Hi, we want a life-size singing android bust for people's living rooms: head, neck and shoulders, no arms. It should look as if its skin has been torn off, with a glossy skull, bare eyes and teeth and a few scraps of skin left. It sings, talks and looks at people. The head turns, nods and tilts, the jaw follows the words, the upper lip curls on one side, the eyes look about and blink, and each brow moves by itself. We plan 40,000 a year. We're a toy maker with our own moulding hall, toolroom, press shop, sewing room and board line. Around us are firms for die casting, wire forms, headed and turned parts, extrusion, rubber, foam and small motors.

It gets 520 mm of width, 300 of depth and 520 of height, loose wires aside, and stays under 5 kg with batteries. The head turns 35° each way, side to side within a second, nods 12° and tilts 10° each way. The front teeth part by 15 mm and keep up with five syllables a second. Lip lift is 5 mm, brows 3 mm up and down, eyes 20° sideways and 12° up and down, and the lids come down within 0.15 s. People will push the head about, pull the chin down with 30 N and lift the whole thing by its head. None of that may break it.

It runs indoors on a 9 V, 5 A adapter, from which it may draw 36 W, and also on D cells (IEC LR20), when it may be slower and quieter. It takes our song cartridges (10-way DIN 41651), 3.5 mm line in and line out, and our 38 kHz infrared remote. Later we'll sell a dress kit. The head must carry its skin and wig, 0.35 kg, and its jacket has a sensor at each shoulder that needs three wires out of the top of that shoulder.

**Design reasoning**

## What gravity and hands ask of it

1. **Mass budget.** Head 0.85 kg, neck 0.6, torso and base 1.4, electrics 0.5, cells 1.1: 4.45 kg. Dressed, the head is 1.2 kg. I take its mass centre 80 mm above and 25 mm ahead of the neck joint.
   - Nod, 15° forward: 1.2 × 9.81 × (80 sin 15° + 25 cos 15°) / 1000 = 0.53 N m.
   - Tilt, 12°: 1.2 × 9.81 × 0.08 × sin 12° = 0.20 N m.
   - Lifted by the head and tipped level, 3.6 kg hang about 0.21 m from the joint: 7.4 N m. No small gear holds that, so solid stops must.

## A neck that pools two motors

2. **Turn at the foot, nod and tilt at the top.** A turntable runs on a 60 mm acetal ring, and the wiring passes its 18 mm bore. The turn gearbox hangs under the deck. Motors in the head would add to the load that they lift.

3. **Two rods share nod and tilt.** With one motor for each axis, nod gets 0.336 × 34/18 = 0.63 N m against 0.53, which is too thin. Two motors on 18 mm cranks push together to nod (1.27 N m) and against each other to tilt. Both loads at once ask about 13 N of a rod; a crank gives 0.336 / 0.018 = 18.7 N.

4. **A closed column.** Post and yoke cap, in glass-filled nylon, form a box joined by tenons and eight screws. An open channel would twist far more. A horn on the gimbal's cross meets two screwed bars 23.5 mm from the nod axis (square to the horn's flank the lever is 21.7 mm, so 7.4 / 0.0217 = 340 N), and a tail meets the post's cheeks at the ends of the tilt. The cap's lug would be the column's most stressed spot: 3 mm thick, it would bear an estimated 80 MPa. Moist, this nylon breaks near 110 MPa, so a jerk could drop the bust. The lug is therefore 6.1 mm thick, enough for its pin's 4.6 mm socket and a 1.5 mm floor, which brings the estimate to 80 × 3 / 6.1 = 39 MPa, still to be tested; twice the load stays under 80. Its top is bevelled, so that with the head fully forward the open jaw's lever passes it by about 1 mm.

## Ten drives from one gearbox layout

5. **Four spur stages, 256 to 1, in three sizes.** A worm is shorter, but at 40% efficiency a rod gets 0.002 × 256 × 0.4 / 0.018 = 11.4 N, under the 13 needed. Four spur stages keep 0.9⁴ = 66%.

| Axis | Rated, N m | Speed, °/s | Against |
|---|---|---|---|
| Turn | 0.54 | 104 | inertia, friction |
| Nod | 1.27 | 88 | 0.53 |
| Tilt | 0.78 | 143 | 0.20 |
| Jaw | 0.11 | 235 | 0.05 (0.08 kg at 60 mm) |
| Lip, brows | 0.12 | 216 | the kit's skin |
| Gaze | 0.034 | 246 | friction |
| Eye pitch | 0.047 | 176 | friction |
| Lids | 0.020 | 410 | friction, skin |

6. **Something slips before teeth break.** The neck's sprung dog clutches give at 0.7 N m, above the motor's 0.6; the jaw's gives at 0.16 to 0.19, above 0.146. Face and eye gearboxes have a slip gear that gives at 0.27 and 0.14 N m. The potentiometers sit beyond the slip, so the position stays known. Only the jaw's sits ahead of its dogs; the jaw meets its stop before they are out, so they slide home again.

## A face driven from a 14 mm slot

7. **Levers inside, gearboxes outside.** Two ABS plates make a narrow box. The levers work in it, and six of the head's seven gearboxes hang on its flanks, where a driver reaches them.

8. **The jaw takes the chin pull on a peg.** A glass-filled nylon lever turns on a 3 mm pin, in line with studs near the ears. At full opening with the head fully back, 30 N acts 76 mm from the axis: 2.3 N m. The stop peg's push has a lever of 13.7 mm, so it takes 166 N. That is 38 MPa in the lever's 3 × 11 mm blade and 32 MPa at the peg's root. The peg is ABS, which yields near 40 MPa, and its root is sharp: before release the notch must be worked out, or a screw run through. The chest is hollowed at the throat, so that the chin can swing.

9. **One gaze motor for both eyes.** A tie bar joins them. Two motors would add a gearbox and could squint. A cradle rocks both eyes, and one bridge carries both upper lids.

## Shells that look torn

10. **Moulded ABS, 2 mm on the skull and 3.2 on the torso.** Formed sheet would need its bosses, screw wells and windows added 40,000 times a year. The chest's pockets and the face's windows run front to back, so they draw with the shell. The skin scraps are pressed rubber, 1.4 to 1.9 mm thick, and glued on.

## Power and wires

11. **Eight D cells.** At 1.2 V each they still give 9.6 V. Six would give 7.2, close to the 6.3 V at which the 6 V converter stops. On cells the controller cuts speed to two thirds and halves the sound: 14 W, or 1.5 A. Cells and jack have fuses of 3 and 4 A.

12. **A board in the skull.** It turns 35 wires from seven face drives into 23. They run in a braided loop behind the gimbal, then down inside the column.

## Making

- **ABS, injection moulded:** shells, base, chassis, gear cases, teeth, eyes. Draft is 1° on walls and 0.6° on ribs and bores.
- **Acetal, moulded:** gears, cranks, gimbal cross, thrust ring. Wide wheels are cored from below.
- **Nylon, moulded:** turntable, clutch hubs and lashes; with glass fibre, post, yoke cap and jaw lever.
- **Acrylic, moulded:** irises.
- **Rubber and foam:** skin pieces pressed, throat pad foamed in a mould.
- **Steel:** contacts and jaw washer stamped; pins headed; neck spindles headed, then ground; springs coiled.
- **Boards:** two, in FR4.
- **Bought:** motors, potentiometers, dowels, M3 rods with ball links, clips, 2.2 and 2.9 mm tapping screws, speaker, switch, receiver, feet.

## Assembly and service

1. Fit feet, contacts, switch, speaker, receiver and main board to the base.
2. Build turntable, post and gearboxes on the deck. Tie in the loom, close the column and screw the deck down.
3. Build the chassis with its drives, then add eyes, lips, upper teeth and head board.
4. Push in the nod pin, plug in the loom and fit the rods.
5. Fit face, jaw, rear skull, chest and back, then skin and foam, cells and door.

Six screws free the rear skull, six the back and two the battery door.

## Check against the brief

- **Volume, 40,000:** met; every made piece comes from a mould, die, header, coiler or the board line.
- **Room:** met; about 461 wide, 265 deep with the head fully back, 455 high.
- **Mass:** met by budget, 4.45 kg.
- **Life-size:** met, about 240 mm from chin to crown.
- **Head travel:** met; turn ±40°, nod ±15°, tilt ±12°.
- **Side to side:** 70 / 104 = 0.67 s at full speed; on cells 1.0 s. Not shown with starting and stopping, to be worked out from the inertia of head and rotor.
- **Mouth:** opening met, 17 mm. A syllable takes 2 × 15 / 235 = 0.13 s of its 0.2, or 0.19 on cells; starting and stopping are to be worked out likewise, then tested.
- **Lip:** met bare; the lever swings 8°, which lifts the lip's corner, 37 mm from the axis, by 37 sin 8° = 5.1 mm, and its middle by 7.3. At 7° the corner would rise 4.5 and miss the 5. Fully raised, the lip stays over 2 mm clear of the nose.
- **Brows, eyes:** met bare; 4 mm each way, ±25° and ±15°. Lip and brows under the kit's skin are to be tested.
- **Lids:** from wide open to shut the crank turns about 22.5° at 164°/s, which takes 0.14 s of the 0.15; start-up to be worked out too, and tested. The lid is a narrow band made to draw the kit's skin down; bare, it leaves the upper half of the eye showing, and half the pupil with it, so a full blink is missed. Question to the buyer: will that do as a blink until the kit comes, or must a deeper lid cover the eye?
- **Kit's 0.35 kg:** met; the worst pose asks 13 N of a rod, and a crank gives 18.7.
- **Hands:** a push on the head slips the clutches and ends on stops. The strength of those stops, lifting by the head, and the chin's screws under 30 N are to be tested.
- **Supply:** peaks of 5.3 A × 6 V = 32 W leave 4 W of the 36 for losses; to be tested. If the converter stays under about 90%, the controller must lower the bridges' limits. D cells: met, slower and quieter.
- **Cartridge, jacks, remote, shoulder wires:** met; keyed port, two jack holes, 38 kHz receiver, three wires from each shoulder.
- **Looking at people:** missed without the kit, whose jacket holds the only sensors for it. Question to the buyer: must the bust have its own?
- **Fingers:** missed; the gap between skull and collar can nip a finger at full tilt until the kit's skin covers it. The lowest 12 mm of the skull's hard rim, a finger's thickness, must become a soft, hollow rubber lip of the same outline; the room for the lower skull screws above it has to be worked out.

Weak spots that stay open:
- Forced fully back against a tilt stop, the skull's rubber bead brushes the collar; its lower end must be cut back.
- There is no brake. A pose asks up to 13 × 18 / 256 = 0.9 N mm at the motor; if friction, still to be measured, holds less, one must be added. The main switch is the only emergency stop; the buyer must say whether that will do.
- The small press-fit bores are closer than usual moulding scatter, so their core pins need tuning at tool trial.

## Not in the model yet

The model that follows doesn't have the skull's soft rim yet, and that holds up its release. The lids and the bust's own sensors for people wait for the buyer's answers; the model has neither a deeper lid nor such sensors. Its rubber bead isn't cut back yet, and the jaw's stop peg still has its sharp root.

design.py (build123d, millimetres) builds the pieces and their assembly, and ends with product, the parts list, where each made piece names the folder of its shop programs. Its other words: bodies: what moves as one, the first standing still; joins: how the copies of a body hold; joints: a tree, each at 0 in the pose drawn; stops: copies that meet at the end of a range; loops: pins that close a linkage; couples: gears, screws, belts and cables; order: each copy with the way it comes from, and how far; show: about six seconds of the product at work; yearly: how many are made in a year; spec: the ratings, loads, sizes and flows of such a product; turn: leaves its place by turning; drives: what moves each axis; tools: tool points with their payload; harnesses: wires and cables with their ends, holds and runs, cut to length. Part 1 of 4:

FILE: design.py
"""Animatronic singing bust, stripped of wig, jacket and face skin. Ten geared motors move neck, jaw, lip, eyes, lids and brows.

The face looks to -y and +x is the figure's left. Torso and neck pieces are drawn from the middle of the table under the neck;
head pieces from the centre of the neck gimbal, with the head upright; gearbox pieces from the gear room's floor on the output axis.
"""

import math
from bisect import bisect
from dataclasses import dataclass
from functools import cache
from itertools import accumulate

from build123d import *


SIDES = (1, -1)  # the figure's left, then its right
DRAFT, FINE_DRAFT = 1, 0.6  # on walls; on ribs, pins and bores
PRESS, PRESS_STRAIN = 0.04, 0.013  # most interference of smooth steel in plastic, and as a share of the diameter
PLAY, WIDE_PLAY = 0.2, 0.5  # running clearance on the diameter: of moulded pivots, of the turntable
END_PLAY, GLUE_LINE, LEAD_IN = 0.2, 0.08, 0.3

# ---- Skeleton
GIMBAL_Z = 265  # nod and tilt axes cross here, on the turn axis
POSE_NOD = 8
EYE_X, EYE_Y, EYE_Z = 32, -73, 76
JAW_AXIS = (-10, 35)  # y, z

# ---- Sculpted skins. Rows steer the level contours: z, half width, depth from the seam, fullness (2 is an ellipse).
# Relief swells or hollows the front on both sides: x, z, half width, half height, rise.
OVERRUN = 6  # each contour is widest this far past its seam, which leaves draft there
SKIN_LEAN = 0.03
SKULL_SEAM, SKULL_BOTTOM, SKULL_WALL = 14, -45, 2
FACE_ROWS = (
    (-54, 62, 48, 2), (-32, 59, 49, 2), (-15, 58, 52, 2), (-4, 60, 78, 2.3), (4, 62, 99, 2.7), (20, 65, 103, 2.8), (38, 69, 100, 3.1),
    (56, 73, 96, 3.1),
    (76, 78, 96, 3), (98, 80, 104, 2.7), (120, 79, 105, 2.2), (142, 73, 97, 2), (162, 59, 81, 2), (178, 40, 56, 2), (186, 19, 23, 2),
    (187, 5, -2, 2))
FACE_RELIEF = (
    (0, 52, 11, 26, 12),  # nose
    (0, 86, 17, 16, 8),  # its bridge
    (46, 45, 22, 22, 9),  # cheek bones
    (24, 32, 11, 16, -4),  # folds beside the nose
    (35, 105, 24, 14, 4),  # brow ridges
    (64, 102, 10, 22, -3))  # temples
EYE_WINDOW = ((15, 101, 2), (42, 101, 1.5), (42, 88, 4), (56, 88, 1.5), (57, 58, 15), (16, 61, 2), (14, 76, 20))  # x, z, corner radius
MOUTH = ((35, 2, 2), (31, 17, 20), (14, 34, 8), (-12, 30, 10), (-28, 16, 20), (-35, 2, 2), (-30, -9, 4), (-18, -14, 4), (-18, -60, 1),
    (18, -60, 1), (18, -14, 4), (30, -9, 4))
BRIDGE_HOLES, BRIDGE_HOLE_D, BRIDGE_SEAT = ((10, 85), (-10, 85), (0, 65)), 5.4, -84  # screw wells and the y of their feet
SKULL_POSTS = ((28, 170, -18), (44, -28, 4))  # x, z, y of the tip of the bosses that the rear skull is screwed to
WELL_FLOOR, WELL_BORE, WELL_WALL = 2, 6.4, 1.5  # deep screw wells
BEAD_WIDE, BEAD_PROUD, BEAD_INSIDE = 7, 3, 2.5
REAR_SEAM = SKULL_SEAM + BEAD_WIDE
EAR = ((66, 30), (74, 33), (83, 74), (76, 77))  # x, z of the stump of each ear
BEAD_FLAP = ((59, -47), (68, -47), (66.5, -28), (64.5, -10), (59, -8))  # x, z of its wider ends
CREASE, CREASE_HIGH = ((-29, -47), (-2, -22, 25), (5, -3, 20), (16, 12), (16, -47)), 0.6  # y, z of the neck, which stands proud behind the jaw
REAR_ROWS = (
    (-54, 63, 43, 2.2), (-32, 60, 43, 2.2), (-15, 59, 43, 2.2), (-4, 61, 44, 2.2), (4, 63, 45, 2.2), (20, 66, 49, 2.2), (38, 70, 56, 2.2),
    (56, 74, 64, 2.3), (76, 79, 70, 2.3), (98, 81, 73, 2.3), (120, 81, 71, 2.2), (143, 75, 63, 2.1), (164, 61, 48, 2), (180, 41, 30, 2),
    (188, 19, 11, 2), (189, 5, -2, 2))
NAPE_SLOPE = 10  # the rim clears the collar in every pose
SKIN_SCRAPS = {
    "Brow scrap": ((-10, 114), (-7, 119), (-2, 118), (2, 113), (1, 106), (-4, 104), (-7, 108)),
    "Temple scrap": ((25, 134), (31, 138), (36, 137), (41, 138), (39, 131), (33, 129), (28, 130)),
    "Forehead scrap": ((-37, 140), (-32, 141), (-29, 138), (-31, 133), (-37, 135)),
    "Left eye scrap": ((58, 98), (61.5, 97), (65, 86), (65.5, 79), (62, 79), (59.5, 89)),
    "Right eye scrap": ((-46, 103), (-53, 104), (-57, 98), (-56, 90), (-50, 90), (-45, 96))}
SCRAP_THICK = 1.5
JAW_ROWS = ((-50, 18, 60, 1.9), (-49, 32, 91, 1.9), (-40, 48, 100, 1.9), (-24, 59, 101, 1.9), (-10, 64, 102, 2.1), (5, 68, 108, 2.5),
    (20, 70, 112, 2.8), (44, 75, 116, 3))
JAW_TOP = ((-110, -11), (-74, -10), (-59, -5), (-46, 4), (-28, 19), (-11, 38))  # y, z
JAW_UNDER = ((-6, 35), (-15, 17), (-23, -1), (-34, -20), (-46, -36), (-68, -56))
NOSE_BACK, NOSE_TOP, NOSE_WALL = -84, 55, 1.6
# y, z of what is cut off behind, so that its rim is blunt
NOSE_LAND = ((-80, 24), (-92.4, 24), (-90.5, 35), (-93.5, 49), (-93.5, 62), (-80, 62))
NOSE_ROWS = ((27, 4, -2, 2), (28, 7, 10, 2.1), (31, 11, 19, 2.3), (37, 12, 20, 2.5), (43, 10, 18, 2.6), (49, 8, 16, 2.8), (54, 8, 14, 2.8),
    (60, 8, 13, 2.8))
NOSTRIL = ((5, 35.5, 2.8), (4, 43.5, 2.3))  # x, z, radius of its ends
NOSE_PEG_Z, NOSE_PEG_D, NOSE_DIMPLES = 46, 2.4, (42, 50.5)
LIP_BACK, LIP_BOTTOM, LIP_WALL, LIP_GAP = -77, 7.5, 1.6, 0.4
LIP_ROWS = ((2, 23, 14, 2.2), (7, 23, 15, 2.2), (12, 22, 16, 2.2), (17, 18, 16, 2.2), (20, 12, 12, 2), (21, 4, -2, 2))
# x, y, turn, width
UPPER_TEETH = ((3.6, -85, 8, 7.6), (10.2, -82.8, 30, 6.8), (15.4, -78.4, 50, 7.2), (19.4, -72.8, 60, 7), (22.6, -66.8, 64, 7),
    (25.2, -60.2, 70, 7.6))
LOWER_TEETH = ((2.7, -81.4, 6, 5.8), (7.9, -80, 24, 5.8), (12.8, -76.6, 44, 6.6), (16.8, -71.6, 58, 6.8))
TOOTH_SECTIONS = ((0, 0, 4), (3.5, 0.35, 3.6), (6.5, 1.3, 2.6), (8, 3, 1.2))  # height, loss of width, thickness
UPPER_GUM_Z, LOWER_GUM_Z, GUM_THICK = 5.5, -11, 2
GUM_BACK, GUM_RIDGE = (17, -66), (4.2, 2)  # x, y of the lower teeth's rear corner; the ridge's reach from their middles, and its height

TORSO_BOTTOM, TORSO_WALL = 42, 3.2
CHEST_ROWS = (
    (28, 231, 146, 2.6), (55, 230, 141, 2.9), (85, 228, 126, 3), (115, 223, 106, 3.5), (142, 215, 87, 3.8), (162, 205, 70, 4),
    (176, 184, 56, 3.1), (189, 139, 45, 2.4), (199, 93, 35, 2.1), (204, 50, 16, 2), (206, 12, -2, 2))
CHEST_RELIEF = (
    (0, 60, 16, 50, -3),  # breastbone
    (70, 70, 42, 35, 7),  # chest muscles
    (120, 128, 28, 35, -5),  # hollows under the collar bones
    (195, 120, 30, 45, 8))  # shoulders
# The hollow of the throat, in which the open jaw swings: z where it begins, share of the height above that it takes, half width, run-out.
THROAT = (179, 0.82, 48, 8)
# depth, fullness at the chest's rows
BACK_DEPTHS = ((104, 4.2), (103, 4.1), (101, 3.7), (96, 3.4), (88, 3.2), (78, 3), (66, 2.6), (53, 2.2), (38, 2), (18, 2), (-2, 2))
BACK_ROWS = tuple((*row[:2], *back) for row, back in zip(CHEST_ROWS, BACK_DEPTHS))
COLLAR_R, COLLAR_FRONT, COLLAR_TOP, COLLAR_SLOPE = 47, 16, 206, 50  # half width, reach to the front, height, fall to the front
TORSO_POSTS = ((179, 126, -42), (86, 183, -18))  # x, z, y of the tip of the bosses that the back is screwed to
# x, y of the screws that hold the shells under the base's flange
CHEST_TABS, BACK_TABS, TAB_WIDE = ((46, -128), (200, -66)), ((60, 92),), 14
# x from and to, z from and to, y of the back wall
POCKETS = ((75, 100, 114, 149, -81), (121, 149, 78, 126, -89), (164, 193, 110, 158, -64))
POCKET_DRAFT = 2
NOTCH = (20, 31, 62)  # x from and to, top
NECKLINE = ((53, 67), (71, 112), (69, 150), (87, 150), (112, 215))  # x, z inside the rib that edges the chest skin
RIB_WIDE, RIB_HIGH = 2, 1.6
LAPEL, LAPEL_HIGH = ((84, -84), (177, -8), (177, 1), (84, 1)), 0.8  # x, y of the raised panel between neckline and lead hole
CHEST_SEAMS, SEAM_DEEP = ((98, 166, 115, 116.4), (159.3, 160.7, 36, 58)), 0.7  # x from and to, z from and to
CHEST_STUD, CHEST_STUD_D = (160, 62), 5  # x, z
ARMHOLE_X = 197
LEAD_HOLE_X, LEAD_HOLE = 180, (10, 8)  # where the sensor wires leave each shoulder
STUD_HOLE_X, STUD_HOLE = 128, (4.6, 5)  # the small hole in each shoulder's seam, for a stud of the jacket
CHEST_SKIN = (  # x, z of the torn sheet
    (-52, 68, 1), (52, 68, 1), (70, 112, 9), (68, 147, 1), (64, 146, 1), (49, 158, 40), (28, 172, 30), (10, 176, 30), (-10, 177, 1),
    (-25, 165, 30),
    (-48, 146, 2), (-63, 152, 9), (-76, 158, 9), (-82, 169, 9), (-86, 182, 9), (-95, 193, 1), (-101, 192, 1), (-86, 151, 1), (-68, 151, 1),
    (-70, 112, 9))
SKIN_TEAR, SKIN_THICK = ((68, 149), (63, 138), (64, 129), (61, 117), (56, 105), (47, 98), (38, 91), (33, 83)), 2
NECK_SCRAP = ((99, -3), (104.3, -3), (103.4, -16), (99.5, -15))  # x, y
FOAM, FOAM_TOP = ((-13, -32), (7, -35), (20, -17.5), (-13, -18.5)), 191.5  # x, y of the pad in the throat's hollow; the chin passes over it
# x, y, corner radius
PLINTH = ((64, -100, 8), (78, -122, 10), (116, -118, 30), (142, -100, 6), (164, -98, 8), (190, -50, 40), (190, 84, 16))
PLINTH_BOTTOM = 4

# ---- Tapping screws for plastics (ISO 7049 pan heads): pilot hole, clearance hole, head diameter, head height
SMALL, LARGE = 2.2, 2.9
PILOT, CLEAR, HEAD_D, HEAD_H = {SMALL: 1.75, LARGE: 2.3}, {SMALL: 2.5, LARGE: 3.2}, {SMALL: 4.2, LARGE: 5.5}, {SMALL: 1.8, LARGE: 2.4}
FLANGE_HEAD_D, FLANGE_SCREW_L = 7, 6  # the washer-head screw that keeps levers on their shafts

# ---- Gearboxes: one layout in three sizes, four spur stages, 256 to 1
PINION_TEETH, WHEEL_TEETH, SHIFT, PRESSURE_ANGLE, BACKLASH = 10, 40, 0.4, 20, 0.14  # shift and backlash in modules
STAGE = WHEEL_TEETH / PINION_TEETH
GEAR_GAP = 0.4
GEARBOX_RATIO, GEARBOX_EFFICIENCY = STAGE**4, 0.9**4
STANDOFF, PLATE = 3, 2  # a gearbox's lid stands this far off the plate that carries it; its journal passes through that plate
POT_D, POT_HIGH, POT_TAG, POT_PITCH, POT_WALL, POT_WIPER = 10, 4.5, 4, 2.5, 1, 6.6
POT_FLAT, SHAFT_FLAT = 0.8, 0.5  # depths of the flats that clock a potentiometer's body in its case and its shaft to the lever
POT_ROTOR, SPINDLE_COLLAR = 4.6, (5, 1.2)  # diameter of a hollow shaft; diameter and height of the collar under a neck output gear
POT_TRACK = 220  # degrees; the wiper is at its middle when the shaft's flat lies beside the body's
JOURNAL_PLAY, PILOT_PLAY = 0.15, 0.05  # on the diameter: the most of an output in its lid; of gears on pins, motors and spindles
# The slip gear of the face and eye gearboxes, in modules: three pawls in the third wheel catch in a notched star under its pinion.
# At the output it gives at 0.27 N m (eye size 0.14); the motor gives 0.146 (0.07) at most, and the output's teeth yield at 0.49 (0.25).
NOTCHES, STAR, PAWLS, PAWL_THICK, PAWL_GAP = 18, (7.3, 8.4), 3, 2.4, 0.4  # the star's radii at root and tip
PAWL_LEAN = 14  # degrees that a pawl wraps past its tangent, so that it gives alike both ways
SLIP_RIM, SLIP_WEB, SLIP_HUB = 15.5, 2, (4.2, 3.4)  # radius inside the rim; height of the spokes; radius and height of the hub
CHOP_VOLTS = 0.2  # a bridge holds its motor's current where the shunt drops this much


@dataclass(frozen=True)
class Motor:
    """A flat-sided brushed can motor."""

    name: str
    d: float
    flats: float
    body: float
    tabs: float
    shaft: float
    shaft_l: float
    boss: float
    boss_h: float
    grams: float
    rpm: float  # under load, with what bridge and shunt leave of 6 V
    torque: float  # N m at best efficiency
    amps: float  # at that torque
    idle: float  # amps without load
    shunt: float  # ohms; with it a blocked motor stays under the torque at which its clutch gives

    limit = property(lambda m: round(CHOP_VOLTS / m.shunt, 3))
    peak = property(lambda m: m.torque * (m.limit - m.idle) / (m.amps - m.idle))


@dataclass(frozen=True)
class Gearbox:
    """Output and potentiometer lie on z, the gear pin and the motor one and two centre distances along x."""

    name: str
    motor: Motor
    module: float
    face: float
    last_face: float  # width of the output's teeth
    wall: float
    ear: float  # thickness of the case's flange
    pin: float
    pin_l: float
    journal: float
    flats: float  # across the output's two flats
    nose: float  # length of those flats; short of a lever's face, so that its screw clamps it
    screw: float
    spindle: bool = False  # a steel spindle bears the output in the case's floor, and turns a hollow potentiometer under it

    centres = property(lambda g: g.module * (PINION_TEETH + WHEEL_TEETH) / 2)
    storey = property(lambda g: g.face + GEAR_GAP)
    last_stage = property(lambda g: GEAR_GAP + 3 * g.storey)
    rim = property(lambda g: g.last_stage + g.last_face + GEAR_GAP)
    clusters = property(lambda g: 3 if g.spindle else 2)  # without a clutch on a spindle, the third is a slip gear
    lid_top = property(lambda g: g.rim + g.wall)
    shoulder = property(lambda g: g.lid_top + STANDOFF + PLATE + END_PLAY)
    journal_play = property(lambda g: min(JOURNAL_PLAY, 0.3 * g.module))  # leaves the finest last stage a contact ratio of 1.2
    room_r = property(lambda g: g.module * (WHEEL_TEETH / 2 + 1) + 0.8)
    room_end = property(lambda g: 2 * g.centres + g.motor.flats / 2 + 0.9)
    well = property(lambda g: -g.motor.boss_h - g.motor.body)
    corner = property(lambda g: (g.room_r + g.wall + HEAD_D[g.screw] / 2 + 0.8) / math.sqrt(2))
    far = property(lambda g: g.room_end + g.wall + HEAD_D[g.screw] / 2 + 0.6)
    lid_screws = property(lambda g: ((-g.corner, g.corner), (g.far, -g.corner / 2)))
    mounts = property(lambda g: ((-g.corner, -g.corner), (g.far, g.corner / 2)))
    tag_x = property(lambda g: (POT_ROTOR / 2 + 1) * g.spindle)
    tag_y = property(lambda g: g.motor.d / 3)
    ease = property(lambda g: PILOT_PLAY - g.well * math.tan(math.radians(FINE_DRAFT)))  # beside the motor at the well's mouth
    pot_top = property(lambda g: -g.wall * g.spindle)


MOTOR_N20 = Motor("toy can motor 12 x 10 x 15, 6 V, 9500 rpm, knurled shaft", 12, 10, 15, 3, 1, 4, 4, 0.8, 5,
    rpm=7000, torque=0.0003, amps=0.1, idle=0.04, shunt=1.6)
MOTOR_130 = Motor("toy can motor 20 x 15 x 25, 6 V, 12500 rpm, knurled shaft", 20.1, 15.1, 25, 3, 2, 9, 6.1, 1.6, 16.6,
    rpm=9200, torque=0.0007, amps=0.28, idle=0.1, shunt=0.62)
MOTOR_280 = Motor("toy can motor 24 x 18 x 31, 6 V, 9500 rpm, knurled shaft", 24.2, 18.3, 30.8, 3.5, 2, 10, 8, 2, 41.5,
    rpm=7100, torque=0.002, amps=0.52, idle=0.12, shunt=0.24)
EYE_BOX = Gearbox("Eye", MOTOR_N20, module=0.4, face=2, last_face=4, wall=1.2, ear=1, pin=1.5, pin_l=16, journal=6, flats=4.4, nose=2.8,
    screw=SMALL)
FACE_BOX = Gearbox("Face", MOTOR_130, module=0.5, face=2.5, last_face=5, wall=1.5, ear=1.5, pin=2, pin_l=20, journal=6.5, flats=4.6,
    nose=2.8, screw=SMALL)
NECK_BOX = Gearbox("Neck", MOTOR_280, module=0.8, face=5, last_face=5, wall=2, ear=1.6, pin=3, pin_l=28, journal=9, flats=6, nose=7,
    screw=LARGE, spindle=True)


@dataclass(frozen=True)
class Clutch:
    """A hub on a gearbox's output. A spring presses the crank onto dogs with 45 degree flanks, which ride out when a hand forces it."""

    name: str
    box: Gearbox
    d: float
    disc: float
    sleeve: float
    length: float  # from the output's shoulder to the washer
    dog: float
    reach: float  # radius at which the dogs end
    angles: tuple
    spring: float
    wire: float

    spring_l = property(lambda c: c.length - c.disc - LEVER_THICK)


CLUTCH_TURN = 90  # from an output's flats to the crank on its clutch
# It gives at 0.7 N m, the motor 0.6 at most; within its travel it catches in one place only.
NECK_CLUTCH = Clutch("Clutch", NECK_BOX, d=21, disc=2.5, sleeve=12, length=17.5, dog=1.2, reach=9.5, angles=(60, 120, 240, 300),
    spring=15.6, wire=1.4)
# It gives at 0.16 to 0.19 N m, the motor 0.146 at most; the jaw meets its stop before the dogs are out, so they always slide home again.
JAW_CLUTCH = Clutch("Jaw clutch", FACE_BOX, d=14, disc=2, sleeve=8.4, length=12.5, dog=1.8, reach=6.5, angles=(90, 270),
    spring=10.8, wire=0.9)

# ---- Base
FLOOR_TOP, FLANGE_Z = PLINTH_BOTTOM + TORSO_WALL, TORSO_BOTTOM + 2
FEET, FOOT_D, FOOT_HIGH = ((100, -107), (168, -60), (168, 64)), 16, 5  # x, y; each sits in a recess
CELL_D, CELL_L, CELLS_IN_ROW, CELL_ROWS = 34.2, 61, 4, (-73, -37)  # IEC R20 (D) cells; y of the two rows
CELL_Z = FLOOR_TOP + CELL_D / 2
CONTACT_THICK, CONTACT_WIDE, CONTACT_TAG, CELL_SPRING_D, CELL_SPRING_WIRE, CELL_SPRING_L = 0.5, 20, 8, 14, 1, 10
CELL_PIP, DIMPLE_D, DIMPLE_HIGH = 1.5, 6, 1  # the lowest plus pole reaches a contact's dimple; a cell put in backward doesn't
BAY_X = (CELLS_IN_ROW * CELL_L + CELL_SPRING_L + DIMPLE_HIGH) / 2 + CONTACT_THICK
BAY_Y, BAY_TOP = (CELL_ROWS[0] - 18, CELL_ROWS[1] + 18), FLOOR_TOP + 35.5
CONTACT_EYE, CONTACT_EYE_D = (0, BAY_TOP - CELL_Z + CONTACT_TAG - 2.5), 1.6
DOOR_SCREWS = [(side * (BAY_X + 11), sum(CELL_ROWS) / 2) for side in SIDES]
MAIN_BOARD, MAIN_BOARD_AT, BOARD_THICK = (102, 90), (-130, 34.5, 14), 1.6
MAIN_BOARD_HOLES = ((-46, -40), (46, -40), (-46, 40), (46, 40))
REAR_PORTS = {"power": -32, "cartridge": -5, "line in": 15, "line out": 31}  # x on the board
POWER_PORT, JACK_PORT_D, JACK_AXIS = (12, 13), 11, 2.5  # a 3.5 mm plug's grip passes the wall; its axis lies this far above the board
# x, and height above the board, of half the opening for a DIN 41651 10-way socket, whose key lets a cartridge in one way up only
CARTRIDGE_PORT = ((9, 1), (9, 7.8), (2.3, 7.8), (2.3, 9.2))
RECEIVER, RECEIVER_LEADS = (5, 2.8, 7), 4  # width, depth and height of the remote control's receiver; it looks out through a notch of the chest
RECEIVER_AT = (-(NOTCH[0] + NOTCH[1]) / 2, -129, FLANGE_Z + TORSO_WALL)
SWITCH_AT, SWITCH_CUT, SWITCH_PANEL = (110, 26), (19.4, 13), 1.7  # x, z in the rear wall, which is sunk to suit the switch's catches
SWITCH_DEEP, SWITCH_TAB, SWITCH_PITCH = 12.5, 7.5, 7
SPEAKER_AT, SPEAKER_PITCH, SPEAKER_RIM, SPEAKER_CARD = (122, 22, 14), 53, (65, 60), 1.2  # its card rim seals on a ring of the floor
GRILLE_R, GRILLE_PITCH, GRILLE_SLOT = 27, 6, 3.2
SPEAKER_SCREWS = [(SPEAKER_AT[0] + i * SPEAKER_PITCH / 2, SPEAKER_AT[1] + k * SPEAKER_PITCH / 2) for i in SIDES for k in SIDES]
LOOM_TIE = (-36, 6)
BASE_RIB_X = (15, 45, 90, 118)
DECK_Z, DECK_POSTS = 72.5, ((68, -8), (-68, -8), (69, 66), (-69, 66))  # a driver passes beside the neck's gearboxes
DECK, DECK_RIBS = ((30, -38), (77, -15), (77, 77)), (20, 160, 230, 310)  # x, y of its corners; angles of its ribs

# ---- Neck
RING_D, RING_BORE, RING_THICK = 60, 50, 1.5
TURN_MODULE, TABLE_TEETH, TURN_TEETH, TABLE_FACE, TURN_BACKLASH = 1, 64, 40, 7, 0.2
TABLE_Z = DECK_Z + PLATE + RING_THICK
TABLE_TOP = TABLE_Z + TABLE_FACE
SPIGOT_D, SPIGOT_END, LOOM_BORE, KEEPER_SCREWS = 34, 60, 18, ((13, 0), (-13, 0))
KEEPER_Z, STOP_WALL, LUG_ANGLE, OVERTRAVEL = SPIGOT_END - 3.5, (52, 57.6), 15, 2  # diameters of the stop wall; half the lug's angle
TURN_RANGE, NOD_RANGE, TILT_RANGE = (-40, 40), (-15 - POSE_NOD, 15 - POSE_NOD), (-12, 12)
CROSS_HALF, GIMBAL_PIN, LUG_R, NOD_PIN_L, TILT_PIN_L, TILT_PIN_FOOT = 13, 4, 5.5, 28, 14, 3.5
# A horn on the cross meets two screwed bars across the chassis just past each end of the nod; they bear the bust held by its head.
NOD_HORN, NOD_HORN_R, NOD_HORN_SLANT, NOD_STOP = 24.5, (5.5, 3), 72, 23.5  # length; radii of root and tip; rise from +y; the bars' distance
STOP_D, STOP_PAST, CROSS_WEB, CROSS_GUSSET = 4.4, 0.5, 3, 3.6
POST_Y, TILT_PIN_END = CROSS_HALF + END_PLAY, TILT_PIN_FOOT + TILT_PIN_L + 0.3  # blind holes shut the tilt pins in
POST = ((22, TABLE_TOP, 0), (60, 90, 4), (60, 172, 4), (38, 172, 9), (14, 182, 8), (12, 251, 3), (6, 256, 3), (3, GIMBAL_Z, 0))  # x, z
# Two walls on the post and the yoke cap make a closed box, which carries the turn's torque up to the gimbal.
COLUMN_X, COLUMN_Z, COLUMN_SEAM, COLUMN_WALL = 11.5, (88, 250), -4, 2.2  # half width; z from and to; y where the cap lies on
CAP_SCREWS = [(side * 8.2, z) for z in (96, 160, 208, 242) for side in SIDES]
CAP_KEY_Z, CAP_KEY_L, CAP_HOOD = (112, 132, 186, 226), 8, (5, 218)  # tenons on the walls; half width and foot of what carries the front lug
# The box's roof is sunk between two cheeks, which a tail on the cross meets just past each end of the tilt
CHEEK_X, ROOF_THICK = 8, 3.2  # half the room between the cheeks
ROOF_Z = CAP_SCREWS[-1][1] + ROOF_THICK / 2  # it ties the top screws' bosses together
TILT_TAIL, TAIL_THICK, TAIL_BEVEL = 20.5, 4, 11  # length; thickness; angle of its flanks
TAIL_ROOT = ((TAIL_THICK / 2, -6.5, 4), (4, -3, 0))  # y, z and radius where it flares into the hub
POST_FEET, FOOT_THICK = ((18, -11), (-18, -11), (13, 22.6), (-13, 22.6)), 3.5
# Two horns and a tongue on the post run just clear of a ledge in chest and back, which takes a push on the head.
STEADY_Z, STEADY_R, STEADY_GAP, STEADY_THICK, LEDGE_HALF = 175, 43, 0.8, 3.6, 60
HORN, TONGUE_HALF = ((10, POST_Y, 0), (10.4, -3, 0), (21.6, -3, 3), (22.2, -45, 0), (32, -45, 0), (33, POST_Y, 0)), 9.4  # x, y
LOOM_WINDOW, LEAD_NOTCH_Z = (7, 180, 202), 147  # half width, z from and to; where the neck drives' leads leave the box
LOOM_TIE_Z = {"nape": 213, "upper": 169, "lower": 132}  # the first is behind the post, so that the loom lies still in the window
WASHER_THICK, JAW_WASHER_D = 1, 11.5
# A peg on each neck crank turns washer and spindle, so the potentiometer reads the joint even when the clutch has slipped.
# Nothing in that chain has play: the washer's fork pinches the peg, and washer and wiper are pressed on the spindle's flats.
SENSE_PEG, SENSE_PEG_D, SENSE_THICK = (-10.5, 0), 4, 2
WASHER = ((0, 0, 8.5), (-9, 0, 5))  # x, y, radius from its middle to its fork
WASHER_HUB, WASHER_FLATS = (6.4, 2.8), 2.4  # diameter and length; across the spindle's two upper flats
CLIP_GROOVE, CLIP_D, CLIP_THICK, CLIP_PLAY = 2.3, 6, 0.6, 0.2  # DIN 6799; the spring holds the clip against its groove's outer flank
CLIP_Z = NECK_BOX.shoulder + NECK_CLUTCH.length + SENSE_THICK
SPINDLE_ENDS = (NECK_BOX.pot_top - POT_HIGH, CLIP_Z + 2)
SPINDLE_FLATS = (  # x, z from and to
    (SHAFT_FLAT - NECK_BOX.pin / 2, SPINDLE_ENDS[0], NECK_BOX.pot_top),
    *((side * WASHER_FLATS / 2, CLIP_Z - SENSE_THICK - WASHER_HUB[1] - 0.5, SPINDLE_ENDS[1]) for side in SIDES))
LEVER_THICK, NECK_CRANK, CRANK_BALL = 3, 18, 10  # the ball's centre stands this far off the crank's back
BALL_D, BALL_WIDE, LINK_SHANK, LINK_THREAD, ROD_L = 8, 7, 19, 9, 100
ROD_ANCHOR = (21, 34, 6)  # centre of the left rod's ball on the head
ROD_SPAN, CRANK_Y = ROD_L + 2 * (LINK_SHANK - LINK_THREAD), POST_Y + PLATE + END_PLAY + NECK_CLUTCH.disc + CRANK_BALL
# x, z of the left crank's axis; the cranks lie level when the head is upright
CRANK_AXIS = (ROD_ANCHOR[0] + NECK_CRANK, GIMBAL_Z + ROD_ANCHOR[2] - ROD_SPAN)

# ---- Head chassis, two halves of a narrow box; the levers work inside it and the gearboxes hang outside
SPINE = 7  # half of its inside width
SPINE_FRONT, SPINE_BACK, SPINE_TOP, SPINE_BAY = -79.5, 54, 126, -44
SPINE_OUTLINE = (  # y, z, corner radius
    (-8, -8, 6), (8, -8, 6), (15, 1, 4), (41, -1, 6), (SPINE_BACK, 36, 9), (SPINE_BACK, SPINE_TOP, 4), (-60, SPINE_TOP, 9),
    (SPINE_FRONT, 115, 2), (SPINE_FRONT, 105, 1),
    (-70, 105, 2), (-68, 92, 2), (SPINE_BAY, 92, 3), (SPINE_BAY, 50, 3), (SPINE_FRONT, 50, 1), (SPINE_FRONT, 40, 2), (-64, 32, 4),
    (-64, 8, 1), (-16, 9, 4))
SPINE_SCREWS, SPINE_BOSS_D = ((-67, 116), (12, 114), (44, 108), (-61, 42), (28, 26)), 2 * LARGE + 1
LUG_X, LUG_L = 9.4, 9  # screws that run along the chassis plates lie this far from the middle, in lugs this long
SPINE_TIE_Z, ANCHOR_RIB_TOP, ANCHOR_RIB_X = 72, 37, 16
FRAME_SCREW_Z, PALATE_SCREW_Y, SKULL_STAY = (110, 45), -60, (17, 32)
HEAD_BOARD, HEAD_BOARD_AT, HEAD_BOARD_SCREW_Y = (72, 72), (0, 22, 130), (-4, 36)
HEAD_BOARD_HOLES = [(side * LUG_X, y - HEAD_BOARD_AT[1]) for y in HEAD_BOARD_SCREW_Y for side in SIDES]
LEVER_X = SPINE - END_PLAY

# ---- Face mechanisms
EYE_R, EYE_WALL, EYE_SKIRT, IRIS_D, IRIS_SEAT, IRIS_PEG, EYE_PIN = 12, 1.8, 3, 13, -9.2, 4.6, 2
PUPIL_D, PUPIL_DEEP = 4.6, 1.7
TIE_ARM, TIE_Z, TIE_THICK, GAZE_ARM, GAZE_CRANK, GAZE_Z, DRIVE_PIN = 14, 62.7, 2.7, 14, 21, 82.8, 2.6
GAZE_WINDOW = 9.5  # half width of the cradle's opening, whose sides stop the gaze crank before its pin leaves the fork
LOWER_LID, LOWER_LID_EDGE, LOWER_LID_FOOT = (12.3, 13.2), 28, 13.4  # radii; its edge lies this angle below the gaze
# The upper lid is the band that draws the skin's own lid down over the eye: its radii; the angles of its edges above the gaze.
UPPER_LID, LID_EDGES = (13.5, 14.9), (12, 36)
LID_END = (1, 6.5)  # y, z where its upper edge ends: the band keeps its width up to the hubs
LID_CHEEK = ((15.2, -3), (19.4, -3), (19.2, 10), (15.05, 10))  # x, z of the plate at its inner end
# x of the hubs' outer faces; y, z of the bridge, and of the crank pin in the fork
LID_HUB, LID_BRIDGE, LID_PIN = (15.2, 46.8), (2.3, 7.3), (12, 1)
LID_BRIDGE_D, LID_FORK, FRAME_LUG = 4, 1.5, (9.8, 13)  # y of the fork's root, clear of the cradle pin; x from and to of the eye frame's lugs
# fewer and stouter than hairs, so that the mould fills
LASHES, LASH_PITCH, LASH_TIP, LASH_THICK, LASH_DROOP = 17, 6.4, 19, 0.6, 1.8
SUPPORT_Z, HANGER_Z, ARM_THICK = EYE_Z - LOWER_LID_FOOT - GLUE_LINE, EYE_Z + EYE_R + 0.15, 3  # the faces under and over each eye
SUPPORT_ARM, SUPPORT_BAR, HANGER_TONGUE = (-15.5, 4), 9, 2.7  # x from the eye; depth of the bar between the arms; half width
HANGER_BOSS = 6
SUPPORT_SCREWS = [(side * 12, SUPPORT_Z - SMALL) for side in SIDES]  # x, z
CRADLE_FOOT, CRADLE_LEDGE, LOWER_LID_BACK = 57.2, 2, 3.8  # z of its lower edge; the stop over the support; y from the eye
CRADLE_PIN_L = 38  # one pin passes through lids, cradle and frame; the eyeballs shut it in
CRADLE_WALL, PITCH_PIN, EYE_CRANK = (-53, -51), (-45, 62), 30
CRANK_R, PITCH_SWING, PITCH_STOP = (4.4, 2.2), (-19, 16), 22  # a crank's hub and tip; the pitch crank's travel, and its stops' distance
TRUNNION_D = 2.5
HEADED_PINS = {  # shank's diameter and length, head's diameter and height, length of the knurl under the head
    "Lid trunnion": (TRUNNION_D, 4.4, 4.6, 1.3, 1.8), "Eye spindle": (EYE_PIN, 31.5, 3.4, 0.7, 2.6),
    "Nod pin": (GIMBAL_PIN, NOD_PIN_L, 7, 1.6, 6)}
BROW_AXIS, BROW_SOCKET, BROW_AT, BROW_Y = (-45, 109), (14, 8), (26, 96.3), (-86, -82.2)
BROW_SWEEP = 1.8  # the socket's face falls back toward its outer end, as the forehead does
BROW_BAR, BROW_STOP = -76, 19  # y of the bar that carries the socket; the stops' distance from the axis
BROW_LEVER = ((*BROW_AXIS, 5.5), (BROW_BAR + 1.6, BROW_AT[1], 3.6))  # y, z, radius
LIP_AXIS, LIP_SCREW, LIP_TANG = (-40, 24), (-71, 14.5), (1, 3.8)
TANG_HALF, TANG_END, TANG_SEAT = 3, -66, -75  # half height of the left lip's tang; y from and to of the lever's channel that holds it
# The right lip stands on the gum with its whole floor, against a ridge, and a screw comes up through the palate into its lug.
LIP_FLOOR, LIP_LUG, LIP_LUG_HIGH, LIP_RIDGE = (-21, -67), (-10.5, -73), 6.4, 1.6  # x, y of the floor's rear corner and of the screw
LIP_PAD, LIP_PAD_X = (-78, -71, 21, 28), 17  # y and z from and to; its end
LIP_LEVER_TOP, LIP_STOP = ((*LIP_AXIS, 3), (LIP_PAD[1], LIP_AXIS[1], 3)), 22  # the lever's level upper edge; its stop's distance from the axis
JAW_TAIL, JAW_LINK, JAW_CRANK, JAW_PIN, JAW_PIN_L, LINK_PIN, LINK_THICK = 22, 19, 24, 3, 20, 4.6, 3
JAW_SCREW_Y, JAW_SEAT, GUM_POSTS = (-66, -73), -35, ((10, -70), (-10, -70))
JAW_TAIL_AT = (JAW_AXIS[0] + JAW_TAIL, JAW_AXIS[1])
# y, z, radius from tail to chin
JAW_LEVER = ((*JAW_TAIL_AT, 4), (*JAW_AXIS, 6), (-37, 6, 5), (-52, JAW_SEAT + 6, 4.5), (JAW_SCREW_Y[1], JAW_SEAT + 5, 3.5))
JAW_RIB, JAW_STOP, LINK_X = 2.2, 16, LEVER_X - JAW_CLUTCH.disc - LEVER_THICK  # the stop's distance from the axis; x of the link pins' roots
EAR_STUD_D, EAR_STUD_END, EAR_FACE = 3, 70.2, 68.1  # the jaw's arms turn on studs of the face shell; x of their ends, and of the arms' inside
JAW_RANGE, LIP_RANGE, BROW_RANGE, GAZE_RANGE, PITCH_RANGE, LID_RANGE = (0, 15), (-8, 0), (-6, 6), (-25, 25), (-15, 15), (-12, 38)
# The jaw clears chest and pad in every pose of the neck. Brows, lids and eyes clear each other in all of theirs.

# ---- Connections: the nets of each plug, from pin 1 on
NECK_NETS, FACE_NETS = ("TURN", "NECK_L", "NECK_R"), ("JAW", "GAZE", "BROW_L", "BROW_R", "LIP", "PITCH", "LIDS")
DRIVE_PLUGS = {net: (f"{net}_A", f"{net}_B", "+3V3", f"{net}_POT", "GND") for net in NECK_NETS + FACE_NETS}
MOTOR_LOOM = [f"{net}_{pole}" for net in FACE_NETS for pole in "AB"]
SIGNAL_LOOM = ["+3V3", *(f"{net}_POT" for net in FACE_NETS), "GND"]
NECK_SOCKETS = {net: f"J{k}" for k, net in enumerate(NECK_NETS, 6)}  # on the main board
FACE_SOCKETS = {net: f"J{k}" for k, net in enumerate(FACE_NETS, 3)}  # on the head board
# edge, and y on the head board
HEAD_SOCKETS = {"BROW_R": (-1, -26), "LIDS": (-1, -11.5), "PITCH": (-1, 3), "LIP": (-1, 17.5), "BROW_L": (1, -26), "GAZE": (1, -8),
    "JAW": (1, 12)}


# ---- Sketches and features that many pieces share
def level(z):
    """Sketch plane with x, y as drawn; it faces up."""
    return Plane.XY.offset(z)


def front(y):
    """Sketch plane with x, z as drawn; it faces forward, to -y."""
    return Plane.XZ.offset(-y)


def flank(x):
    """Sketch plane with y, z as drawn; it faces +x."""
    return Plane.YZ.offset(x)


def ramp(z, y, direction, fall=FINE_DRAFT):
    """A level that falls by this angle from (y, z) toward +y or -y."""
    return Plane((0, y, z), (1, 0, 0), (0, direction * math.tan(math.radians(fall)), 1))


def tight(d):
    """The hole that a steel pin is pressed into."""
    return round(d - min(PRESS, PRESS_STRAIN * d), 2)


def stride(centre, radius, angle):
    """The point at this distance and angle from the centre."""
    return centre[0] + radius * math.cos(math.radians(angle)), centre[1] + radius * math.sin(math.radians(angle))


def heading(start, end):
    return math.degrees(math.atan2(end[1] - start[1], end[0] - start[0]))


def mirrored(points, side=-1):
    return [(side * p[0], *p[1:]) for p in points]


def outline(corners, radius=0, grow=0):
    """A polygon with rounded corners; a corner's third number is its own radius."""
    area = sum(a[0] * b[1] - a[1] * b[0] for a, b in zip(corners, [*corners[1:], corners[0]]))
    corners = list(corners)[:: 1 if area > 0 else -1]
    with BuildSketch() as sketch:
        Polygon(*[p[:2] for p in corners], align=None)
        for p in corners:
            if size := p[2] if len(p) > 2 else radius:
                fillet(sketch.vertices().sort_by_distance((*p[:2], 0))[0], size)
        if grow:
            offset(amount=grow)
    return sketch.sketch


def oblong(u0, u1, v0, v1, radius=0):
    return outline(((u0, v0), (u1, v0), (u1, v1), (u0, v1)), radius)


def disc(centre, diameter):
    with BuildSketch() as sketch, Locations(centre):
        Circle(diameter / 2)
    return sketch.sketch


def arm(*eyes):
    """A lever's outline: circles (u, v, radius) joined in turn by their tangents."""
    with BuildSketch() as sketch:
        for a, b in zip(eyes, eyes[1:]):
            way, spread = heading(a, b), math.degrees(math.acos((a[2] - b[2]) / math.dist(a[:2], b[:2])))
            add(outline([stride(a, a[2], way - spread), stride(b, b[2], way - spread), stride(b, b[2], way + spread),
                stride(a, a[2], way + spread)]))
        for *centre, radius in eyes:
            add(disc(tuple(centre), 2 * radius))
    return sketch.sketch


def stop_peg(root, tip, reach, turn, d=STOP_D):
    """Centre of the peg, this far from a lever's root, that its flank meets once it has turned just past this angle."""
    aside = math.asin((root[2] + d / 2) / reach) - math.asin((root[2] - tip[2]) / math.dist(root[:2], tip[:2]))
    return stride(root, reach, heading(root, tip) + turn + math.copysign(math.degrees(aside) + STOP_PAST, turn))


def prism(sketch, plane, start, end, taper=0):
    """The sketch drawn from plane(start) to plane(end), narrowing by the taper."""
    amount = (plane(end).origin - plane(start).origin).dot(plane(0).z_dir)
    with BuildPart() as solid:
        extrude(sketch, abs(amount))
        if taper:
            draft([face for face in solid.faces() if abs(face.normal_at().Z) < 0.5], Plane.XY, taper)
        if amount < 0:
            mirror(about=Plane.XY, mode=Mode.REPLACE)
    return solid.part.moved(plane(start).location)


def pad(sketch, plane, start, end, taper=0):
    add(prism(sketch, plane, start, end, taper))


def pocket(sketch, plane, start, end, taper=0):
    add(prism(sketch, plane, start, end, taper), mode=Mode.SUBTRACT)


def pegs(spots, diameter, plane, start, end, taper=0):
    """Round pins from plane(start) to plane(end); a negative taper widens them."""
    way = plane(end).origin - plane(start).origin
    tip = diameter / 2 - way.length * math.tan(math.radians(taper))
    roots = [Plane(plane(start).from_local_coords(tuple(spot)), z_dir=way) for spot in spots]
    return [Solid.make_cone(diameter / 2, tip, way.length, root) if taper else Solid.make_cylinder(tip, way.length, root) for root in roots]


def bosses(spots, diameter, plane, start, end, taper=0):
    add(pegs(spots, diameter, plane, start, end, taper))


def holes(spots, diameter, plane, start, end, taper=0):
    add(pegs(spots, diameter, plane, start, end, taper), mode=Mode.SUBTRACT)


def lead_in(spots, diameter, plane, mouth, direction):
    """A chamfer at the mouth of holes that run on in this direction."""
    holes(spots, diameter + 2 * LEAD_IN, plane, mouth, mouth + direction * (LEAD_IN + 0.1), 45)


def trimmed(shapes, inside=None, outside=None):
    """What lies inside one body and outside another."""
    with BuildPart() as rest:
        add(shapes)
        if inside is not None:
            add(inside, mode=Mode.INTERSECT)
        if outside is not None:
            add(outside, mode=Mode.SUBTRACT)
    return rest.part


def blend(rows, per_row):
    """Stations along the cubic B-spline that the rows steer."""
    ends = [[2 * a - b for a, b in zip(rows[i], rows[j])] for i, j in ((0, 1), (-1, -2))]
    net, stations = [ends[0], *rows, ends[1]], []
    for i in range((len(rows) - 1) * per_row + 1):
        k = min(i // per_row, len(rows) - 2)
        t = i / per_row - k
        weights = ((1 - t) ** 3, 3 * t**3 - 6 * t * t + 4, 3 * (t + t * t - t**3) + 1, t**3)
        stations.append([sum(w * v for w, v in zip(weights, column)) / 6 for column in zip(*net[k : k + 4])])
    return stations


def contour(z, half, depth, full, relief, count):
    """Points across one level of a skin, from the figure's right to its left, closest together in the middle."""
    turns = [k * math.pi / 400 for k in range(201)]
    reach = [(depth + OVERRUN) * round(math.cos(t), 12) ** (2 / full) for t in turns]
    fine = [((half - SKIN_LEAN * r) * math.sin(t) ** (2 / full), OVERRUN - r) for t, r in zip(turns, reach)]
    run = [0, *accumulate(math.dist(a, b) for a, b in zip(fine, fine[1:]))]
    points = []
    for k in range(count + 1):
        s = run[-1] * (0.6 + 0.4 * k / count) * k / count
        i = min(bisect(run, s), len(run) - 1) - 1
        x, y = (a + (b - a) * (s - run[i]) / (run[i + 1] - run[i]) for a, b in zip(fine[i], fine[i + 1]))
        swell = sum(rise * math.exp(-(((x - middle) / wide) ** 2) - ((z - at_z) / high) ** 2) for at_x, at_z, wide, high, rise in relief
            for middle in {at_x, -at_x})
        points.append(Vector(x, y - swell * math.tanh((OVERRUN - y) / 40), z))
    return [Vector(-p.X, p.Y, p.Z) for p in points[:0:-1]] + points


def sunk(point, start, share, wide, run_out):
    """The point, lowered into a hollow that fades toward the sides and the seam."""
    above = 3 * math.log1p(math.exp((point.Z - start) / 3))
    fade = math.exp(-((point.X / wide) ** 2)) * math.tanh(max(-point.Y, 0) / run_out)
    return point - Vector(0, 0, share * above * fade)


@cache
def skin(rows, relief=(), inset=0, seam=0, backward=False, hollow=None):
    """The solid under a sculpted skin, or under the surface that lies inset below it, closed flat at the seam's y."""
    net = [contour(*row, relief, 20 if relief else 10) for row in blend(rows, 2)]
    if hollow:
        net = [[sunk(p, *hollow) for p in row] for row in net]
    sections = []
    for i, row in enumerate(net):
        below, above = net[max(i - 1, 0)], net[min(i + 1, len(net) - 1)]
        across = [row[min(k + 1, len(row) - 1)] - row[max(k - 1, 0)] for k in range(len(row))]
        points = [p - way.cross(up - down).normalized() * inset for p, way, up, down in zip(row, across, above, below)]
        if i in (0, len(net) - 1):
            points = [Vector(p.X, p.Y, points[len(row) // 2].Z) for p in points]
        points[0].Y = points[-1].Y = OVERRUN
        sections.append(Wire([Edge.make_spline(points, parameters=list(range(len(points)))), Edge.make_line(points[-1], points[0])]))
    body = Solid.make_loft(sections).split(front(0))
    return body.moved(Location((0, seam, 0), (0, 0, 180 * backward)))


def face_body(inset=0):
    return skin(FACE_ROWS, FACE_RELIEF, inset, SKULL_SEAM)


def rear_body(inset=0):
    return skin(REAR_ROWS, (), inset, REAR_SEAM, True)


def jaw_body(inset=0):
    return skin(JAW_ROWS, (), inset, SKULL_SEAM)


def nose_body(inset=0):
    return skin(NOSE_ROWS, (), inset, NOSE_BACK)


def lip_body(inset=0):
    return skin(LIP_ROWS, (), inset, LIP_BACK)


def chest_body(inset=0):
    return skin(CHEST_ROWS, CHEST_RELIEF, inset, hollow=THROAT)


def back_body(inset=0):
    return skin(BACK_ROWS, (), inset, 0, True)


# ---- Standard parts
@cache
def make_screw(d, length):
    """Pan head tapping screw with a cross recess."""
    r, high = HEAD_D[d] / 2, HEAD_H[d]
    with BuildPart() as screw:
        with BuildSketch(Plane.XZ):
            add(outline(((0, -length), (0.1 * d, -length), (d / 2, 0.8 * d - length), (d / 2, 0), (r, 0), (r, 0.55 * high),
                (0.66 * r, high), (0, high))))
        revolve(axis=Axis.Z)
        with BuildSketch(level(high)):
            Rectangle(d, d / 4)
            Rectangle(d / 4, d)
        extrude(amount=-0.6 * high, mode=Mode.SUBTRACT)
    return screw.part


@cache
def make_flange_screw():
    with BuildPart() as screw:
        add(make_screw(SMALL, FLANGE_SCREW_L))
        bosses([(0, 0)], FLANGE_HEAD_D, level, 0, 0.6)
    return screw.part


@cache
def make_dowel(d, length):
    """ISO 2338."""
    with BuildPart() as pin:
        bosses([(0, 0)], d, level, 0, length)
        chamfer(pin.edges().filter_by(GeomType.CIRCLE), d / 10)
    return pin.part

@cache
def make_motor(motor):
    with BuildPart() as can:
        with BuildSketch():
            Circle(motor.d / 2)
            Rectangle(motor.flats, motor.d + 1, mode=Mode.INTERSECT)
        extrude(amount=-motor.body)
        bosses([(0, 0)], motor.boss, level, -motor.body - motor.tabs / 2, motor.boss_h)
        holes([(0, 0)], motor.shaft + 0.04, level, -motor.body / 2, motor.boss_h)
        with Locations([(0, side * motor.d / 3, -motor.body - motor.tabs / 2) for side in SIDES]):
            Box(motor.d / 10, 0.4, motor.tabs)  # solder tags
    return can.part


@cache
def make_motor_shaft(motor):
    """Ordered with a straight knurl that stands 0.1 over this size; drawn plain"""
    with BuildPart() as shaft:
        bosses([(0, 0)], motor.shaft, level, 0.1 - motor.body / 2, motor.shaft_l)
        chamfer(shaft.edges().group_by(Axis.Z)[-1], motor.shaft / 10)
    return shaft.part


def two_flats(g, play=0, centre=(0, 0), turn=0):
    """Section of a gearbox's output."""
    with BuildSketch() as sketch, Locations(centre):
        Circle((g.journal - 0.4 + play) / 2)
        Rectangle(2 * g.journal, g.flats + play, rotation=turn, mode=Mode.INTERSECT)
    return sketch.sketch


def one_flat(d, depth, grow=0):
    """A circle with a flat on its -x side."""
    with BuildSketch() as sketch:
        Circle(d / 2 + grow)
        split(bisect_by=Plane.YZ.offset(depth - d / 2 - grow))
    return sketch.sketch


@cache
def make_pot(g):
    foot = g.pot_top - POT_HIGH
    with BuildPart() as pot:
        pad(one_flat(POT_D, POT_FLAT), level, foot, g.pot_top)
        holes([(0, 0)], POT_WIPER + PLAY, level, foot + POT_WALL, g.pot_top - POT_WALL)
        if g.spindle:
            holes([(0, 0)], POT_ROTOR + PLAY, level, foot, g.pot_top)
        else:
            bosses([(0, 0)], 7 * g.module, level, 0, GEAR_GAP + g.storey - 0.1)  # bush; the middle gear runs on its end
            holes([(0, 0)], g.pin + 0.04, level, foot + POT_WALL, g.rim)
        with Locations([(g.tag_x, k * POT_PITCH, foot - POT_TAG / 2) for k in (-1, 0, 1)]):
            Box(0.3, 1, POT_TAG)
    return pot.part


@cache
def make_pot_shaft(g):
    """The wiper's disc on a D shaft, or on a hollow one that is pressed on the spindle's flat and floats in its housing."""
    step, inset = g.last_stage, POT_WALL + PILOT_PLAY
    with BuildPart() as shaft:
        bosses([(0, 0)], POT_WIPER, level, g.pot_top - POT_HIGH + inset, g.pot_top - inset)
        if g.spindle:
            bosses([(0, 0)], POT_ROTOR, level, g.pot_top - POT_HIGH, g.pot_top - END_PLAY)
            pocket(one_flat(tight(g.pin), SHAFT_FLAT), level, g.pot_top - POT_HIGH, g.pot_top)
        else:
            pad(one_flat(g.pin, SHAFT_FLAT), level, step, step + g.last_face + 0.5)
            chamfer(shaft.edges().group_by(Axis.Z)[-1], g.pin / 10)
            bosses([(0, 0)], g.pin, level, -inset, step)
    return shaft.part


@cache
def make_clip():
    """DIN 6799; it is open toward -x."""
    with BuildPart() as clip:
        bosses([(0, 0)], CLIP_D, level, 0, CLIP_THICK)
        holes([(0, 0)], CLIP_GROOVE, level, 0, CLIP_THICK)
        pocket(outline(((0, 0.8), (-CLIP_D / 2, 1.7), (-CLIP_D / 2, -1.7), (0, -0.8))), level, 0, CLIP_THICK)
    return clip.part


# ---- Gearbox pieces
@cache
def spur(module, teeth, shift=0, phase=0, backlash=0):
    """Outline of an involute spur gear; phase turns it by that part of a pitch, and backlash thins its teeth."""
    pitch_r, angle = module * teeth / 2, math.radians(PRESSURE_ANGLE)
    base, root, tip = pitch_r * math.cos(angle), pitch_r + module * (shift - 1.25), pitch_r + module * (shift + 1)
    thickness = module * (math.pi / 2 + 2 * shift * math.tan(angle) - backlash)
    foot = max(base, root)

    def half(r):
        roll = math.acos(base / max(r, base))
        return math.degrees(thickness / 2 / pitch_r + math.tan(angle) - angle - math.tan(roll) + roll)

    edges = []
    for k in range(teeth):
        middle = 360 * (k + phase) / teeth
        rise, fall = ([stride((0, 0), r, middle + way * half(r)) for r in (root, foot, 0.55 * foot + 0.45 * tip, tip)] for way in (-1, 1))
        edges += [Edge.make_three_point_arc(*rise[1:]), Edge.make_line(rise[3], fall[3]), Edge.make_three_point_arc(*fall[:0:-1])]
        edges += [Edge.make_line(*rise[:2]), Edge.make_line(fall[1], fall[0])] if foot > root else []
        edges.append(Edge.make_line(fall[0], stride((0, 0), root, middle + 360 / teeth - half(root))))
    return Face(Wire(edges))


def wheel(g, face, hub=0):
    """The 40-tooth wheel. It takes all the backlash, which leaves the pinions' tips 0.29 modules wide; a wide one is cored from below."""
    pad(spur(g.module, WHEEL_TEETH, -SHIFT, 0.5, BACKLASH), level, 0, face)
    if face > 3:
        with BuildSketch() as recess:
            Circle(g.module * (WHEEL_TEETH / 2 - 4.5))
            Circle(hub / 2, mode=Mode.SUBTRACT)
        pocket(recess.sketch, level, 0, face / 2)


@cache
def make_pinion(g):
    with BuildPart() as pinion:
        pad(spur(g.module, PINION_TEETH, SHIFT), level, 0, g.storey)
        holes([(0, 0)], tight(g.motor.shaft), level, 0, g.storey)  # pressed on the knurl of the motor's shaft
        holes([(0, 0)], g.motor.shaft + 0.5, level, 0, 0.4, 45)
    return pinion.part


@cache
def make_cluster(g):
    """Wheel and pinion in one."""
    high = 2 * g.storey - 0.1
    with BuildPart() as gear:
        wheel(g, g.face, g.pin + 4)
        pad(spur(g.module, PINION_TEETH, SHIFT), level, g.face, high)
        holes([(0, 0)], g.pin + PILOT_PLAY, level, 0, high, -FINE_DRAFT * (g is NECK_BOX))  # only the longest bore needs draft
        holes([(0, 0)], g.pin + 0.6, level, 0, 0.4, 45)
    return gear.part


def notch(g, k=0):
    """The three corners of one notch in a slip pinion's star."""
    (root, tip), pitch = (g.module * r for r in STAR), 360 / NOTCHES
    return [stride((0, 0), r, (k + share) * pitch - PAWL_LEAN) for r, share in ((tip, -0.44), (root, 0), (tip, 0.44))]


def pawl_room(g):
    """The opening in a slip wheel. Each pawl is a straight leaf from the rim, and its nose fills a notch."""
    m, (before, point, after) = g.module, notch(g)
    inner = m * (STAR[1] + PAWL_GAP)
    outer, root = inner + m * PAWL_THICK, m * SLIP_RIM
    pawl = outline((before, (*point, 0.6 * m), after, (inner, after[1] + 0.6 * m), (inner, root), (outer, root), (outer, before[1], m)))
    with BuildSketch() as room:
        Circle(root)
        with PolarLocations(0, PAWLS):
            add(pawl, mode=Mode.SUBTRACT)
        fillet([corner for corner in room.vertices() if math.hypot(corner.X, corner.Y) > root - 0.01 and abs(corner.Y) > 0.01], m)
    return room.sketch


@cache
def make_slip_wheel(g):
    """Its pawls rest unstrained, and ride out of their notches when a hand forces the output. The potentiometer is beyond them."""
    hub_r, hub_high = (g.module * size for size in SLIP_HUB)
    spoke = oblong(0, g.module * (SLIP_RIM + 1), -1.5 * g.module, 1.5 * g.module)
    with BuildPart() as gear:
        wheel(g, g.face)
        pocket(pawl_room(g), level, 0, g.face)
        for k in range(PAWLS):
            pad(spoke.moved(Rot(0, 0, (k + 2 / 3) * 360 / PAWLS)), level, 0, g.module * SLIP_WEB)
        bosses([(0, 0)], 2 * hub_r, level, 0, hub_high)
        holes([(0, 0)], g.pin + PILOT_PLAY, level, 0, hub_high)
    return gear.part


@cache
def make_slip_pinion(g):
    """The last pinion on its star; drawn from the underside of the slip wheel, on whose spokes it stands."""
    (hub_r, hub_high), foot = (g.module * size for size in SLIP_HUB), g.module * SLIP_WEB
    star_top, high = g.face + GEAR_GAP / 2, g.storey + g.last_face + GEAR_GAP - 0.1
    with BuildPart() as pinion:
        pad(outline([corner for k in range(NOTCHES) for corner in notch(g, k)]), level, foot, star_top)
        pad(spur(g.module, PINION_TEETH, SHIFT), level, star_top, high)
        holes([(0, 0)], 2 * hub_r + PLAY, level, foot, hub_high)
        holes([(0, 0)], g.pin + PILOT_PLAY, level, hub_high, high)
    return pinion.part


@cache
def make_output_gear(g):
    """Its two flats carry the lever. It runs on the spindle, or is pressed on the potentiometer's D shaft, so that no motion is lost."""
    shoulder, socket = g.shoulder - g.last_stage, g.last_face + g.wall + 0.9
    with BuildPart() as gear:
        wheel(g, g.last_face, g.journal - 1)
        bosses([(0, 0)], g.journal + 2, level, g.last_face, g.last_face + GEAR_GAP - 0.1)  # thrust collar under the lid
        bosses([(0, 0)], g.journal, level, g.last_face, shoulder, FINE_DRAFT)
        pad(two_flats(g), level, shoulder, shoulder + g.nose, FINE_DRAFT)
        if g.spindle:
            holes([(0, 0)], g.pin + PILOT_PLAY, level, SPINDLE_COLLAR[1], shoulder + g.nose, -FINE_DRAFT)
            holes([(0, 0)], SPINDLE_COLLAR[0] + PLAY, level, 0, SPINDLE_COLLAR[1])
        else:
            pocket(one_flat(tight(g.pin), SHAFT_FLAT), level, 0, socket)
            holes([(0, 0)], PILOT[g.screw], level, shoulder + g.nose, socket + 1, FINE_DRAFT)
    return gear.part


def spindle_profile():
    """Radius and height round the neck's spindle."""
    r, collar, seat, (foot, top) = NECK_BOX.pin / 2, SPINDLE_COLLAR[0] / 2, NECK_BOX.last_stage, SPINDLE_ENDS
    return [(0, foot), (r - 0.3, foot), (r, foot + 0.5), (r, seat), (collar, seat), (collar, seat + SPINDLE_COLLAR[1]),
        (r, seat + SPINDLE_COLLAR[1]), (r, top - 0.5), (r - 0.3, top), (0, top)]


@cache
def make_spindle():
    """Takes the crank's side load into the case; its collar and its clip hold the clutch's spring between them."""
    r = NECK_BOX.pin / 2
    with BuildPart() as spindle:
        with BuildSketch(Plane.XZ):
            add(outline(spindle_profile()))
            add(oblong(CLIP_GROOVE / 2, r, CLIP_Z - CLIP_PLAY, CLIP_Z + CLIP_THICK), mode=Mode.SUBTRACT)
        revolve(axis=Axis.Z)
        for x, start, end in SPINDLE_FLATS:
            pocket(oblong(x, 3 * x, -r, r), level, start, end)
    return spindle.part


def motor_seat(g, grow=0):
    """The motor's well at its mouth."""
    long, wide = (size / 2 + g.ease + grow for size in (g.motor.flats, g.motor.d))
    return oblong(2 * g.centres - long, 2 * g.centres + long, -wide, wide, 3 + g.ease + grow)


@cache
def make_motor_collar(g):
    """Fills the well's mouth and centres the motor by its front boss, which keeps the first stage's contact ratio over 1.1."""
    with BuildPart() as collar:
        pad(motor_seat(g, -PILOT_PLAY / 2), level, 0, -g.motor.boss_h, FINE_DRAFT)
        chamfer(collar.edges().group_by(Axis.Z)[0], 0.3)
        holes([(2 * g.centres, 0)], g.motor.boss + PILOT_PLAY, level, 0, -g.motor.boss_h)
        holes([(2 * g.centres, 0)], g.motor.boss + 0.6, level, -g.motor.boss_h, 0.3 - g.motor.boss_h, 45)
    return collar.part


def gear_room(g, grow=0):
    r = g.room_r + grow
    with BuildSketch() as room:
        Circle(r)
        add(outline(((0, -r, 0), (g.room_end + grow, -r), (g.room_end + grow, r), (0, r, 0)), 3 + grow))
    return room.sketch


def case_flange(g):
    with BuildSketch() as flange:
        add(gear_room(g, g.wall + 0.3))
        for x, y in g.lid_screws + g.mounts:
            add(arm((x, y, g.screw + 0.6), (0, 0, g.screw + 3) if x < 0 else (2 * g.centres, y, g.screw + 0.6)))
    return flange.sketch
